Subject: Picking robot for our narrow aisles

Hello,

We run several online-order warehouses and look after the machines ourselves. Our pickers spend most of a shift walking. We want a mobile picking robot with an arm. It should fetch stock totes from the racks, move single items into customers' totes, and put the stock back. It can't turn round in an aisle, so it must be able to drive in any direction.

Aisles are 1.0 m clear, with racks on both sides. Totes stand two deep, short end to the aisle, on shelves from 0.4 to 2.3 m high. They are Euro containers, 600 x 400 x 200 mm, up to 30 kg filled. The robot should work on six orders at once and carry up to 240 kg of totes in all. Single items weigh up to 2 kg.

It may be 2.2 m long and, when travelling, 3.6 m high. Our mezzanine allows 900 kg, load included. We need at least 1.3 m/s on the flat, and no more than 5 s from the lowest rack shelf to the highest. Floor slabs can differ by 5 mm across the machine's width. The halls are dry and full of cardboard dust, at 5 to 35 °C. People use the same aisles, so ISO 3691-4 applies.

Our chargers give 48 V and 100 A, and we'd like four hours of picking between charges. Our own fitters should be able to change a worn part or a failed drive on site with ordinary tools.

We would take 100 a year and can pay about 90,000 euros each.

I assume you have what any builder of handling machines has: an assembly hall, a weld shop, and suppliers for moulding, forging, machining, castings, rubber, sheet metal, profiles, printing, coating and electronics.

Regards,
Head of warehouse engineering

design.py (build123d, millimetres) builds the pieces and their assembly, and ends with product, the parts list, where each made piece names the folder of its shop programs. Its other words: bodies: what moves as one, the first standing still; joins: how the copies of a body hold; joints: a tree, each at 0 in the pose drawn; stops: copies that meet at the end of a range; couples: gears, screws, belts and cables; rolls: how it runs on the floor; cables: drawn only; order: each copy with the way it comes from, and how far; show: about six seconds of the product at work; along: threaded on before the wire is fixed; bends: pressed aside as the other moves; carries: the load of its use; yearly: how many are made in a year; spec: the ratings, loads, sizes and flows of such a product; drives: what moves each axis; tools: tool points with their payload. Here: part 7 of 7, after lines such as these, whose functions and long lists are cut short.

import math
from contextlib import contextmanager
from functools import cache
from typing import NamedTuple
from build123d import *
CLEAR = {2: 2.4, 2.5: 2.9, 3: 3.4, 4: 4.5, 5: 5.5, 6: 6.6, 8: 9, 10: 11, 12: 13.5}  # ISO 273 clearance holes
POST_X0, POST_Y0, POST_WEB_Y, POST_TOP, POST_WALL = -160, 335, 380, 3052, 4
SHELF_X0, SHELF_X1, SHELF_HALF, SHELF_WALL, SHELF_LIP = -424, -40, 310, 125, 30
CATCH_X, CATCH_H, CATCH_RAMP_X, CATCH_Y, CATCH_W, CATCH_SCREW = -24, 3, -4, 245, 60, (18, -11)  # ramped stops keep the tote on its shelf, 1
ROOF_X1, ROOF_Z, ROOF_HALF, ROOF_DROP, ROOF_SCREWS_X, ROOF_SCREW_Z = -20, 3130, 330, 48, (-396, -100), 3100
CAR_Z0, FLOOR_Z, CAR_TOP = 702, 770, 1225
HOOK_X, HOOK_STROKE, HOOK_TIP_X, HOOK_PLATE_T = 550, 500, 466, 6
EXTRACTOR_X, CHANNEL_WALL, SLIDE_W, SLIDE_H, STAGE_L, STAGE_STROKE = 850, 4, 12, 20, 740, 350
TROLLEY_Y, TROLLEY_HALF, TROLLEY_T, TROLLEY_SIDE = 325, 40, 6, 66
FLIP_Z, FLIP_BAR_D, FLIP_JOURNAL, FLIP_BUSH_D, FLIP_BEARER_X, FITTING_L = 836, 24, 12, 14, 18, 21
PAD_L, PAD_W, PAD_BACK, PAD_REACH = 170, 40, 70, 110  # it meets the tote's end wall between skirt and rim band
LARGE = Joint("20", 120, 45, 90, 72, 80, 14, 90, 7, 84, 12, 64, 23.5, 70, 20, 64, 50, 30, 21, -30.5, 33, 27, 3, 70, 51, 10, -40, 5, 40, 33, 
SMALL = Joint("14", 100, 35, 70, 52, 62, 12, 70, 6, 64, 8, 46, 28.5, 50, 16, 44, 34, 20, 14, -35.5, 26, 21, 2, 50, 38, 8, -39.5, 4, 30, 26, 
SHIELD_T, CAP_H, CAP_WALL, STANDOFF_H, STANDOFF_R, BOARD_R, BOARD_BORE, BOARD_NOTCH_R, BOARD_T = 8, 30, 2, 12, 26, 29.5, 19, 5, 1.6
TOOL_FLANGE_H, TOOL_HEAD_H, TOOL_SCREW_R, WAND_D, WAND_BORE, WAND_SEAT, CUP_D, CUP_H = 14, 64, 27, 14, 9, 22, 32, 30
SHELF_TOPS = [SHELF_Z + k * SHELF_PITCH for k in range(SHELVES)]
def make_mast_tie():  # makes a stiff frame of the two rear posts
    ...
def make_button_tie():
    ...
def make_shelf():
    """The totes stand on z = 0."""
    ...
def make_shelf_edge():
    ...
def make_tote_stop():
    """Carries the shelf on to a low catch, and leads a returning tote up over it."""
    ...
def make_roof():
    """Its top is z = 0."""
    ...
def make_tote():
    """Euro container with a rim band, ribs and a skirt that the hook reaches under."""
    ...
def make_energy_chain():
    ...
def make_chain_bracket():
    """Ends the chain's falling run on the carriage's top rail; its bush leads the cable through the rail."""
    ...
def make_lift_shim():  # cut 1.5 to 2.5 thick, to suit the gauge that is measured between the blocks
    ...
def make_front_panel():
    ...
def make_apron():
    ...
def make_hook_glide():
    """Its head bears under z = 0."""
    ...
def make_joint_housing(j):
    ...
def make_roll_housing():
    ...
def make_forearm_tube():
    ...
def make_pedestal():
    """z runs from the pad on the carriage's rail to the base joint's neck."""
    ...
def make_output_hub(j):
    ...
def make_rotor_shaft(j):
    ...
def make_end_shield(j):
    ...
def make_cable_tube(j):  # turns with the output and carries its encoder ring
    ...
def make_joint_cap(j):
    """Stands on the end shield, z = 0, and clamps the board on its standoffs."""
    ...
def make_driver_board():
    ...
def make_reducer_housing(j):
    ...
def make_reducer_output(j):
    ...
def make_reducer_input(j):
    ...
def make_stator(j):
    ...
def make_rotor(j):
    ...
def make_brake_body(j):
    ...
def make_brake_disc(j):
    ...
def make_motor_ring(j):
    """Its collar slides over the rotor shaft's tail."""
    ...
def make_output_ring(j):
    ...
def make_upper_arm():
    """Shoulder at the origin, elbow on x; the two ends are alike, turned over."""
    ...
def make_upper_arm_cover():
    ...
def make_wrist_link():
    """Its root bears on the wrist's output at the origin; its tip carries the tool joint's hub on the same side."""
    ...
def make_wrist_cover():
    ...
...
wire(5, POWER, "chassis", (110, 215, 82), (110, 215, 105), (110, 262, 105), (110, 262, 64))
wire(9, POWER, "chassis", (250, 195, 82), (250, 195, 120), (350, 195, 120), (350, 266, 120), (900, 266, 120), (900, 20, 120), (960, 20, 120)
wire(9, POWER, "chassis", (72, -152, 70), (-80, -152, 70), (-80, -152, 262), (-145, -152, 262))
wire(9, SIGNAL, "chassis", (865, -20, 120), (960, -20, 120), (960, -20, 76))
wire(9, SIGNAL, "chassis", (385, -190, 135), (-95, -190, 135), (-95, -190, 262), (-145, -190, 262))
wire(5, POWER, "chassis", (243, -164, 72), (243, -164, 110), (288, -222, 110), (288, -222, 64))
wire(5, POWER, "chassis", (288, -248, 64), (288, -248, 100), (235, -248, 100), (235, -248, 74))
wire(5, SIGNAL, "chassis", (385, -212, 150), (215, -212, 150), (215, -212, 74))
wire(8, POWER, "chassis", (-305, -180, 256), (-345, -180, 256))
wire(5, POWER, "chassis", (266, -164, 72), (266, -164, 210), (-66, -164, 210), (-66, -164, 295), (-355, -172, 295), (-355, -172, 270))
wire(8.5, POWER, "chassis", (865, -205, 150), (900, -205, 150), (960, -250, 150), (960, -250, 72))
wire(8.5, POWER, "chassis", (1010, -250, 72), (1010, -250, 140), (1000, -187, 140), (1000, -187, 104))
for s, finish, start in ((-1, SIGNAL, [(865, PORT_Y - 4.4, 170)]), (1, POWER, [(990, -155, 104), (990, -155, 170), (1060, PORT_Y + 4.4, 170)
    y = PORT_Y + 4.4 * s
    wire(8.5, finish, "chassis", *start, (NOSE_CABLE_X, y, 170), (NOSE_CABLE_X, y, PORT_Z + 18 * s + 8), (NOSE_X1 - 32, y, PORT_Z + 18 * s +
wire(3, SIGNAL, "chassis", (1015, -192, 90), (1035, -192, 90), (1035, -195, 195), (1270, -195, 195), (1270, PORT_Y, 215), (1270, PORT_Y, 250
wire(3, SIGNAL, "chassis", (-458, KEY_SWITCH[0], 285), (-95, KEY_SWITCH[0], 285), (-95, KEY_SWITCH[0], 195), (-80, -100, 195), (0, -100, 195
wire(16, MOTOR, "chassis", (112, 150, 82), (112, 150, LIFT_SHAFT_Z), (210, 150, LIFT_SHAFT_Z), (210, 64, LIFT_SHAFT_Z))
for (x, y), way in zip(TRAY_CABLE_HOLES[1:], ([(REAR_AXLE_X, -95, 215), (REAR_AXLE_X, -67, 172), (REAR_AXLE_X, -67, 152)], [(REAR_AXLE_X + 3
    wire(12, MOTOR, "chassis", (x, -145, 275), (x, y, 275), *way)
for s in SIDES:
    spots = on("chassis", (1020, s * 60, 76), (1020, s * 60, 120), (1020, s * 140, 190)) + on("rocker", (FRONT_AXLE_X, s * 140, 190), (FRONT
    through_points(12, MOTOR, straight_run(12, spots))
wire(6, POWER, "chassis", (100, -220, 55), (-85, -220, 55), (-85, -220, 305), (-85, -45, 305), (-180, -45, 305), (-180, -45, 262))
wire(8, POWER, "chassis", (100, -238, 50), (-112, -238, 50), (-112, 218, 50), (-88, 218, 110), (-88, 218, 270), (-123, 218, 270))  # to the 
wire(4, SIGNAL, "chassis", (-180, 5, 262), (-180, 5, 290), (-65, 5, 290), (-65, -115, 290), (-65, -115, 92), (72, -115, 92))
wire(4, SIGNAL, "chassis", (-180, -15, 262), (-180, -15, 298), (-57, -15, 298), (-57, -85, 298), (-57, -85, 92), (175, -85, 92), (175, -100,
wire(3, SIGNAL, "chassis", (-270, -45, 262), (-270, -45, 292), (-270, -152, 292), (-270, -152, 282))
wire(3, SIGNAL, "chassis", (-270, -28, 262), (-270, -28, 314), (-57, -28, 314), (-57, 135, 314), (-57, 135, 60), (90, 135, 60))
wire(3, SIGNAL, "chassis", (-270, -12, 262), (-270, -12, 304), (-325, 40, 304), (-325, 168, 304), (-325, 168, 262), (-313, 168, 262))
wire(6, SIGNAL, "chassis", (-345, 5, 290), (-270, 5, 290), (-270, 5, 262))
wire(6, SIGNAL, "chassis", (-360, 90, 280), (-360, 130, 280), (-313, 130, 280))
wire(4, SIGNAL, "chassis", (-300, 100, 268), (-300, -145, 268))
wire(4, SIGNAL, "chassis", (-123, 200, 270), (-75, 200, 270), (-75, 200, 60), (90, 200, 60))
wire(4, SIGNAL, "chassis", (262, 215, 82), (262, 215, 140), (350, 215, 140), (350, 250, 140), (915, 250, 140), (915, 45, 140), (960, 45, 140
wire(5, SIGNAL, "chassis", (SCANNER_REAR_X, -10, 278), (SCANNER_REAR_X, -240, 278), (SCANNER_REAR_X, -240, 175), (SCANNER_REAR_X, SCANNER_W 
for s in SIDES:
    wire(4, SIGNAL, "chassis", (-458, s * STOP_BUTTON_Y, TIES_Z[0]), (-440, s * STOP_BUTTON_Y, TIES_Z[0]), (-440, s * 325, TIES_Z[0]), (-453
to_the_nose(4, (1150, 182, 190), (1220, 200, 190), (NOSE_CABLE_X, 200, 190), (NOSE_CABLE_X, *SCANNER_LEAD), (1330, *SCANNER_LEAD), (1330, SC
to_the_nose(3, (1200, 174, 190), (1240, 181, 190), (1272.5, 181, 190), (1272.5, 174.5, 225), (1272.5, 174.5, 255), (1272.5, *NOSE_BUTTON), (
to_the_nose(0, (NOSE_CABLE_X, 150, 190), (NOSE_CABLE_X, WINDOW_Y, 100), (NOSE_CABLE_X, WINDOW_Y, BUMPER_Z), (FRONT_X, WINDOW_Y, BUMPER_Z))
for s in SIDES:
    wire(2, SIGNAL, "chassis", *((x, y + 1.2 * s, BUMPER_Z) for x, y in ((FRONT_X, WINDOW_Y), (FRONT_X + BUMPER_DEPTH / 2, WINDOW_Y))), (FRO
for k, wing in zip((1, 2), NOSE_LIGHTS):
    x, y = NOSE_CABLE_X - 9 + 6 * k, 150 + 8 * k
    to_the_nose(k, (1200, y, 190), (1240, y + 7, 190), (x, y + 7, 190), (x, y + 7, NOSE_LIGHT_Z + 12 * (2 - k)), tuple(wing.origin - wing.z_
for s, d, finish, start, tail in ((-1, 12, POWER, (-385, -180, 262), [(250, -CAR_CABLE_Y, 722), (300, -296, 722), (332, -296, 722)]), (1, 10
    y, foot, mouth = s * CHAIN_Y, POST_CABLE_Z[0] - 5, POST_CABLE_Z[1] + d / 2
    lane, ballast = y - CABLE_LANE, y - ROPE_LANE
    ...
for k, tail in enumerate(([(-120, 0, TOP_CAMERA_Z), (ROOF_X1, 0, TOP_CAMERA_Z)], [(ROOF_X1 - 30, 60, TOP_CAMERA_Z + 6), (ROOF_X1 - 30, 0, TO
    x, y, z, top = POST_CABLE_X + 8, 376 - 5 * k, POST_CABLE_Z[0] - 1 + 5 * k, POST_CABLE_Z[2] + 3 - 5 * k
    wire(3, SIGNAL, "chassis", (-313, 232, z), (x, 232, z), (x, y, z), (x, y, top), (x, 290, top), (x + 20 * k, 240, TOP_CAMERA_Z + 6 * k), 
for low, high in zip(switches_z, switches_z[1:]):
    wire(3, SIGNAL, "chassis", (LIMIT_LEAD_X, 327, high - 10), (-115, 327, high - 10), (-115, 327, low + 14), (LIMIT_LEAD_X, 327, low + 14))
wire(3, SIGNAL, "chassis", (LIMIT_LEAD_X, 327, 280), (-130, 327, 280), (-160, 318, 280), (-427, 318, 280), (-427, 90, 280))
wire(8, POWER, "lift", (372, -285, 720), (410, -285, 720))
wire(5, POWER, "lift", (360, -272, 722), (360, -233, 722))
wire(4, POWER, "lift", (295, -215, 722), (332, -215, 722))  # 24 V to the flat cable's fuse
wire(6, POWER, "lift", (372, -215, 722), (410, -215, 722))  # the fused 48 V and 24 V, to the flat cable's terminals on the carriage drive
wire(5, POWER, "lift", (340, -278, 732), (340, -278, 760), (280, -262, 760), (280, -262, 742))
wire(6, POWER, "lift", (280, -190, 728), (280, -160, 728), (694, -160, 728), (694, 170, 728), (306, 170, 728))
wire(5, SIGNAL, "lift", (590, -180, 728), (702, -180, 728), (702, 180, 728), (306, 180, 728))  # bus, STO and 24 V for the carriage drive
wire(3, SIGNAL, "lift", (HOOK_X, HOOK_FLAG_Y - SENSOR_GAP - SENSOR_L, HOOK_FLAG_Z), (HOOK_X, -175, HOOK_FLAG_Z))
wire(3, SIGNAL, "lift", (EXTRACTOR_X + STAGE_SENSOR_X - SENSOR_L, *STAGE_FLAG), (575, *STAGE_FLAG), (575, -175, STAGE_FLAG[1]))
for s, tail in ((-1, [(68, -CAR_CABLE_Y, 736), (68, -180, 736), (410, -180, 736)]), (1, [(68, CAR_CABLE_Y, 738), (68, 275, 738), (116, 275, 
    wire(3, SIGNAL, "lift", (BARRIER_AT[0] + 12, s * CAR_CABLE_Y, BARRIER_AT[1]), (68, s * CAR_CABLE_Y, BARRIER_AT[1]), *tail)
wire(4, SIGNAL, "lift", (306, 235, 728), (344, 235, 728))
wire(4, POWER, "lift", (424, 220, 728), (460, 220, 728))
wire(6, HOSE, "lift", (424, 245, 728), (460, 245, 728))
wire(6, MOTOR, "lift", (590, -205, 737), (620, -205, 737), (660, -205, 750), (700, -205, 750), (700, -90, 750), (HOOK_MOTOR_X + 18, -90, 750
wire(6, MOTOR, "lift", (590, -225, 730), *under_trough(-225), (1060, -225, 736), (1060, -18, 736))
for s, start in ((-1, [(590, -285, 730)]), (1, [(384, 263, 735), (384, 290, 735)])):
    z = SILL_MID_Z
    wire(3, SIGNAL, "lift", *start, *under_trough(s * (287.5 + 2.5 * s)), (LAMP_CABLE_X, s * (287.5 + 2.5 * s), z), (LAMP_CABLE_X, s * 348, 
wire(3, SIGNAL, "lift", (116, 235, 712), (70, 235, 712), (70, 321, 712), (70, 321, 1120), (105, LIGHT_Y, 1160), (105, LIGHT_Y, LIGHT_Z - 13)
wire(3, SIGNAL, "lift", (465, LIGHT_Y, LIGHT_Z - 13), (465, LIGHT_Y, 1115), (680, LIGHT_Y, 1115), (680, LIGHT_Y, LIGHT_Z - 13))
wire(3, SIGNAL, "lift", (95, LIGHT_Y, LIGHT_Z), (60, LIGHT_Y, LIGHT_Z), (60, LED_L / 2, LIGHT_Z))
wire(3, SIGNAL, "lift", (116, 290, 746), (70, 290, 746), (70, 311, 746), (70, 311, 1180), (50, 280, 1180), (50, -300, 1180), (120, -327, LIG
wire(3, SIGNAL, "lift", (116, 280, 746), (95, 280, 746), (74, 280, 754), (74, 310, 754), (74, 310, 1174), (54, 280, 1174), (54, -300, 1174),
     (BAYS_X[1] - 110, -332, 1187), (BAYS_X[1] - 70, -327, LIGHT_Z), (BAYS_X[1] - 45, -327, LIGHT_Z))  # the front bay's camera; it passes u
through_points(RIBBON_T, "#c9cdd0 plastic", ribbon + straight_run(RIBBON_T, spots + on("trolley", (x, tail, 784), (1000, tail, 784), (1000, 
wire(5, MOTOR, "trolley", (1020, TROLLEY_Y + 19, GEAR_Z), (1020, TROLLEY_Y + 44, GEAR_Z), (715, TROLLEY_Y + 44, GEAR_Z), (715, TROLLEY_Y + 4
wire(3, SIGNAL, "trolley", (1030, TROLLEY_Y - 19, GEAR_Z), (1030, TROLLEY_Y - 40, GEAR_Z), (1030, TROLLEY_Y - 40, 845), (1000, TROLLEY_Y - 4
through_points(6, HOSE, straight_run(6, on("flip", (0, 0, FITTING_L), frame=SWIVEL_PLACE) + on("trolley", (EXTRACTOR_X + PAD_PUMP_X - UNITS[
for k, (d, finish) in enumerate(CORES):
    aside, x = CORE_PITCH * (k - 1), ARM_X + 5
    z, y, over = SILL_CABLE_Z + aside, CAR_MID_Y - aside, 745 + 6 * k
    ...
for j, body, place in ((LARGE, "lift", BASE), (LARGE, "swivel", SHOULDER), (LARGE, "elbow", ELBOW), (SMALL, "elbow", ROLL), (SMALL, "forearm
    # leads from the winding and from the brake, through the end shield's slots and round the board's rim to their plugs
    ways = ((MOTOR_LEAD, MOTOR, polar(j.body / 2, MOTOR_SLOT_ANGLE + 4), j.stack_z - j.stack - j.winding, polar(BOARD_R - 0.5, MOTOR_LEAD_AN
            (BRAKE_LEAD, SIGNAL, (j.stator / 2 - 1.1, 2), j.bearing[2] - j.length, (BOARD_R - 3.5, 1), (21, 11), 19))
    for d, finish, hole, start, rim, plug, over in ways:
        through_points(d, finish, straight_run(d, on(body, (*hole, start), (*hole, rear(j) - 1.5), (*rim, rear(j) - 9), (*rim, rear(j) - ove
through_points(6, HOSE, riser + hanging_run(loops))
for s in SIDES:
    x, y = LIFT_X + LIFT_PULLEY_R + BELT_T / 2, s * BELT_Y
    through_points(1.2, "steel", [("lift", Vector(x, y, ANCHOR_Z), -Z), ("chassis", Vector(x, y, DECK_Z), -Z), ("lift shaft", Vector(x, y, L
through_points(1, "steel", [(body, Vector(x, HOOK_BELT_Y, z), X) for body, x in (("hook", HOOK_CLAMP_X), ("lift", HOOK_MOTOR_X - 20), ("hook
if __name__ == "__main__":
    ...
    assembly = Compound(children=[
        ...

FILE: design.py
        *copies("Hook glide", make_hook_glide()),  # Hook glide
        *copies("Countersunk screw M4x12", make_countersunk_screw(4, 12)),  # Countersunk screw M4x12
        *copies("Front panel", make_front_panel()),  # Front panel
        *copies("Apron", make_apron()),  # Apron
        *copies("Light bar", make_light_bar()),  # Light bar
        *copies("Depth camera", make_depth_camera()),  # Depth camera
        *copies("Light barrier", make_limit_switch()),  # Light barrier
        *copies("Lift shim", make_lift_shim()),  # Lift shim
        *copies("Button screw M8x20", make_button_screw(8, 20)),  # Button screw M8x20
        *copies("Cap screw M6x25", make_cap_screw(6, 25)),  # Cap screw M6x25
        *copies("Shelf", make_shelf()),  # Shelf
        *copies("Shelf edge", make_shelf_edge()),  # Shelf edge
        *copies("Tote stop", make_tote_stop()),  # Tote stop
        *copies("Shelf spacer", make_sleeve(CLEAR[6], 16, POST_Y0 - SHELF_HALF)),  # Shelf spacer
        *copies("Button screw M6x35", make_button_screw(6, 35)),  # Button screw M6x35
        *copies("Button tie", make_button_tie()),  # Button tie
        *copies("Mast tie", make_mast_tie()),  # Mast tie
        *copies("Roof", make_roof()),  # Roof
        *copies("Antenna", make_antenna()),  # Antenna
        *copies("Roof spacer", make_sleeve(CLEAR[5], 16, POST_Y0 - ROOF_HALF)),  # Roof spacer
        *copies("Button screw M5x16", make_button_screw(5, 16)),  # Button screw M5x16
        *copies("Button screw M5x8", make_button_screw(5, 8)),  # Button screw M5x8
        *copies("Energy chain", make_energy_chain()),  # Energy chain
        *copies("Chain bracket", make_chain_bracket()),  # Chain bracket
        *copies("Button screw M4x6", make_button_screw(4, 6)),  # Button screw M4x6
        *copies("Pedestal", make_pedestal()),  # Pedestal
        *copies("Cap screw M6x20", make_cap_screw(6, 20)),  # Cap screw M6x20
        *copies("Large housing", make_joint_housing(LARGE)),  # Large housing
        *copies("Stator 20", make_stator(LARGE)),  # Stator 20
        *copies("Reducer housing 20", make_reducer_housing(LARGE)),  # Reducer housing 20
        *copies("Reducer output 20", make_reducer_output(LARGE)),  # Reducer output 20
        *copies("Reducer input 20", make_reducer_input(LARGE)),  # Reducer input 20
        *copies("Rotor shaft 20", make_rotor_shaft(LARGE)),  # Rotor shaft 20
        *copies("Cap screw M3x8", make_cap_screw(3, 8)),  # Cap screw M3x8
        *copies("Rotor 20", make_rotor(LARGE)),  # Rotor 20
        *copies("Cap screw M3x12", make_cap_screw(3, 12)),  # Cap screw M3x12
        *copies("End shield 20", make_end_shield(LARGE)),  # End shield 20
        *copies("Rotor bearing 20 inner ring", make_bearing_inner(LARGE.bearing)),  # Rotor bearing 20 inner ring
        *copies("Rotor bearing 20 outer ring", make_bearing_outer(LARGE.bearing)),  # Rotor bearing 20 outer ring
        *copies("Brake 20", make_brake_body(LARGE)),  # Brake 20
        *copies("Brake disc 20", make_brake_disc(LARGE)),  # Brake disc 20
        *copies("Cap screw M2.5x20", make_cap_screw(2.5, 20)),  # Cap screw M2.5x20
        *copies("Cap screw M2.5x14", make_cap_screw(2.5, 14)),  # Cap screw M2.5x14
        *copies("Motor ring 20", make_motor_ring(LARGE)),  # Motor ring 20
        *copies("Standoff M2.5x12", make_standoff(2.5, 4.5, STANDOFF_H)),  # Standoff M2.5x12
        *copies("Output hub 20", make_output_hub(LARGE)),  # Output hub 20
        *copies("Cable tube 20", make_cable_tube(LARGE)),  # Cable tube 20
        *copies("Output ring 20", make_output_ring(LARGE)),  # Output ring 20
        *copies("Driver board", make_driver_board()),  # Driver board
        *copies("Large cap", make_joint_cap(LARGE)),  # Large cap
        *copies("Cap screw M2.5x10", make_cap_screw(2.5, 10)),  # Cap screw M2.5x10
        *copies("Upper arm", make_upper_arm()),  # Upper arm
        *copies("Elbow housing", make_joint_housing(LARGE)),  # Elbow housing
        *copies("Elbow cap", make_joint_cap(LARGE)),  # Elbow cap
        *copies("Upper arm cover", make_upper_arm_cover()),  # Upper arm cover
        *copies("Forearm tube", make_forearm_tube()),  # Forearm tube
        *copies("Roll housing", make_roll_housing()),  # Roll housing
        *copies("Stator 14", make_stator(SMALL)),  # Stator 14
        *copies("Reducer housing 14", make_reducer_housing(SMALL)),  # Reducer housing 14
        *copies("Reducer output 14", make_reducer_output(SMALL)),  # Reducer output 14
        *copies("Reducer input 14", make_reducer_input(SMALL)),  # Reducer input 14
        *copies("Rotor shaft 14", make_rotor_shaft(SMALL)),  # Rotor shaft 14
        *copies("Cap screw M2x8", make_cap_screw(2, 8)),  # Cap screw M2x8
        *copies("Rotor 14", make_rotor(SMALL)),  # Rotor 14
        *copies("End shield 14", make_end_shield(SMALL)),  # End shield 14
        *copies("Rotor bearing 14 inner ring", make_bearing_inner(SMALL.bearing)),  # Rotor bearing 14 inner ring
        *copies("Rotor bearing 14 outer ring", make_bearing_outer(SMALL.bearing)),  # Rotor bearing 14 outer ring
        *copies("Brake 14", make_brake_body(SMALL)),  # Brake 14
        *copies("Brake disc 14", make_brake_disc(SMALL)),  # Brake disc 14
        *copies("Cap screw M2.5x16", make_cap_screw(2.5, 16)),  # Cap screw M2.5x16
        *copies("Motor ring 14", make_motor_ring(SMALL)),  # Motor ring 14
        *copies("Output hub 14", make_output_hub(SMALL)),  # Output hub 14
        *copies("Cable tube 14", make_cable_tube(SMALL)),  # Cable tube 14
        *copies("Output ring 14", make_output_ring(SMALL)),  # Output ring 14
        *copies("Cap screw M2.5x6", make_cap_screw(2.5, 6)),  # Cap screw M2.5x6
        *copies("Small housing", make_joint_housing(SMALL)),  # Small housing
        *copies("Wrist link", make_wrist_link()),  # Wrist link
        *copies("Small cap", make_joint_cap(SMALL)),  # Small cap
        *copies("Countersunk screw M3x8", make_countersunk_screw(3, 8)),  # Countersunk screw M3x8
        *copies("Tool flange", make_tool_flange()),  # Tool flange
        *copies("Wrist cover", make_wrist_cover()),  # Wrist cover
        *copies("Tool head", make_tool_head()),  # Tool head
        *copies("Wand", make_wand()),  # Wand
        *copies("Suction cup", make_suction_cup()),  # Suction cup
        *copies("Vacuum filter", make_vacuum_filter()),  # Vacuum filter
        *copies("Tote", make_tote()),  # Tote
    ])

SHOW_LEVEL = SHELF_TOPS[ORDER_SHELF] - FLOOR_Z
HOOK_LOW, HOOK_HIGH = SHOW_LEVEL - 22, SHOW_LEVEL + CATCH_H
OVER_STOCK, IN_STOCK, OVER_ORDER, IN_ORDER = (dict(zip(("swivel", "shoulder", "elbow", "wrist"), angles))
                                              for angles in ((92, -53, -29, 5), (92, -73, 17, -61), (-4, -45, -21, 6), (-4, -56, 26, -53)))

product = {
    "name": "Tote picking robot with lifting carriage and arm",
    "yearly": 100,

    "pieces": PIECES,
    "bodies": BODIES,
    # "glue" is retaining compound on round seats, and acrylic foam tape under number plates and rub strips.
    # Screws in metal go in with medium threadlocker, the threads of cup, filter, pad and swivel with sealant.
    "joins": JOINS,
    "joints": JOINTS,
    "couples": COUPLES,
    "drives": DRIVES,
    "stops": STOPS,
    "bends": BENDS,
    "rolls": {"along": [1, 0, 0], "wheels": TYRES},
    # Rails
    #   48 V: battery, 80 Ah, switched on by the key through its BMS; 150 A fuse; 25 mm2 to the two contactors in series.
    #     It is charged (100 A) through a 125 A fuse and a third contactor, which only the socket's pilot contact closes: the bare contacts are dead until then.
    #   48 V drives, behind the contactors: lift drive 100 A peak, two wheel drives 2 x 50 A peak each (the controller keeps their sum under the fuse);
    #     the carriage behind a 30 A fuse, on 2 x 4 mm2 in the right chain's cable; the arm behind a 15 A fuse on the carriage (the controller keeps it to 700 W).
    #   24 V base, 20 A: converter behind a 15 A fuse, ahead of the contactors. The navigation computer has a lead of its own (2 x 2.5 mm2);
    #     contactors, safety controller, scanners and lights lie behind the stop board's 5 A fuse.
    #   24 V carriage, 20 A: its own converter, fed ahead of the contactors through a 15 A fuse and 2 x 1.5 mm2 in the same cable;
    #     vision computer, both pumps, valves, the logic of the carriage's drives, sensors, light bars and lamps stay on at a stop.
    #   The trolley's flat cable: 48 V behind 7.5 A on 19 cores a pole, 24 V behind 2 A on 5 cores a pole; both fuses sit in the arm fuse's holder.
    #   12 V, 5 V and 3.3 V: made on each of the arm's driver boards.
    #   Where no black return is drawn, both poles lie in one sheath. The chassis carries no current.
    # Loads
    #   Wheel motors, 4 x 750 W, each with brake and encoder: front and rear wheel drive, one 12 mm hybrid cable each (2.5 mm2).
    #   Lift motor, 1500 W, brake and encoder: lift drive, 16 mm hybrid cable (6 mm2); the braking resistor hangs on that drive.
    #   Hook and telescope motors with brakes and encoders: carriage drive, 6 mm hybrid cables. Trolley and flip motors have their own drives; they and the pad's pump hang on the flat cable.
    #   Six arm motors (12 A peak), their brakes, thermistors and two encoders each: the joint's own driver board;
    #     2 x 1.5 mm2 and a CAN pair from the carriage drive, through the hollow shafts from board to board, with a terminating plug on the last.
    #   Scanners, safety edge, the lift's four switches, status lights: safety controller, 3 to 5 mm cables.
    #   Home sensors of hook and telescope, and the light barrier: safe inputs of the carriage drive. Unless all three are clear, the wheels stand and the lift only creeps.
    #   Roof camera and antenna: navigation computer, up the left rear post. Bay cameras: vision computer, a USB lead each.
    #   Data and STO to the carriage: left chain to the vision computer, and on to the carriage drive; the STO pair joins that cable in its plug at the navigation computer.
    #   Three stop buttons, two channels each: safety controller. It brakes the drives on a ramp (stop category 1), and then drops the stop board's two force-guided relays.
    #     Each relay opens its own contactor and one STO channel of every drive, and all brakes fall in; relays and contactors report back in series.
    #     The front wheel drive has its STO from the lift drive, in the bus cable.
    # Sideways, the controller keeps driving and braking to 1.5 m/s2.
    # The wheels go faster than 0.3 m/s only while the lift's lower slow switch and its encoder both report the carriage down.
    # Belts, racks and arm run unguarded: the two scanners at opposite corners see all four sides, and stop every drive before a person is within reach.
    "cables": CABLES,
    "tools": [{"on": "Suction cup-1", "at": numbers(point_of(CUP, z=CUP_H)), "payload_kg": 2}],
    "carries": [{"on": [name], "newtons": 300} for name in ("Shelf-6", "Rear floor-1", "Front floor-1")],
    "order": ORDER,
    # The pad reaches 1135 from the centre line, and 60 past the carriage's side with the stages in. For a tote in the second row
    # the carriage stands 65 higher, so that the stages pass over the rack's shelf; it draws that tote to the front row, lets go, sinks level and draws again.
    "show": [
        {"move": {"roll": 200, "lift": HOOK_LOW}, "seconds": 1.3},  # at a creep, since the carriage is not down
        {"move": {"hook": -HOOK_STROKE, "flip": -180, "first stage": STAGE_STROKE}, "seconds": 0.7},
        {"move": {"lift": HOOK_HIGH, "order tote.turn": TOTE_TILT}, "seconds": 0.2},  # the hook rises behind the tote's skirt, and lifts it over the stops
        {"move": {"hook": 0, "order tote.slide": TOTE_PULL, "first stage": 0, "trolley": -2 * TROLLEY_Y, **OVER_STOCK}, "seconds": 1},
        {"move": {**IN_STOCK, "forearm": 10}, "seconds": 0.5},
        {"move": {**OVER_STOCK, "forearm": 0}, "seconds": 0.4},
        {"move": {**OVER_ORDER, "tool": 90}, "seconds": 0.7},
        {"move": IN_ORDER, "seconds": 0.4},
        {"move": OVER_ORDER, "seconds": 0.4},
        {"move": {"hook": -HOOK_STROKE, "order tote.slide": 0}, "seconds": 0.7},
        {"move": {"lift": HOOK_LOW, "order tote.turn": 0}, "seconds": 0.3},  # it sets the tote down behind the stops, and only then draws back
    ],
    "spec": {"grams": 550000, "volts": 48,
             "flows": [{"of": "air", "bar": 0.8, "in": numbers(start), "out": numbers(end), "bore": 3.5}  # below ambient; "bar" has no sign
                       for start, end in ((point_of(CUP, z=CUP_H - 2), point_of(FILTER, z=54)), (point_of(PAD_PLACE, z=PAD_REACH - 2), point_of(SWIVEL_PLACE, z=FITTING_L - 2)))]},
}
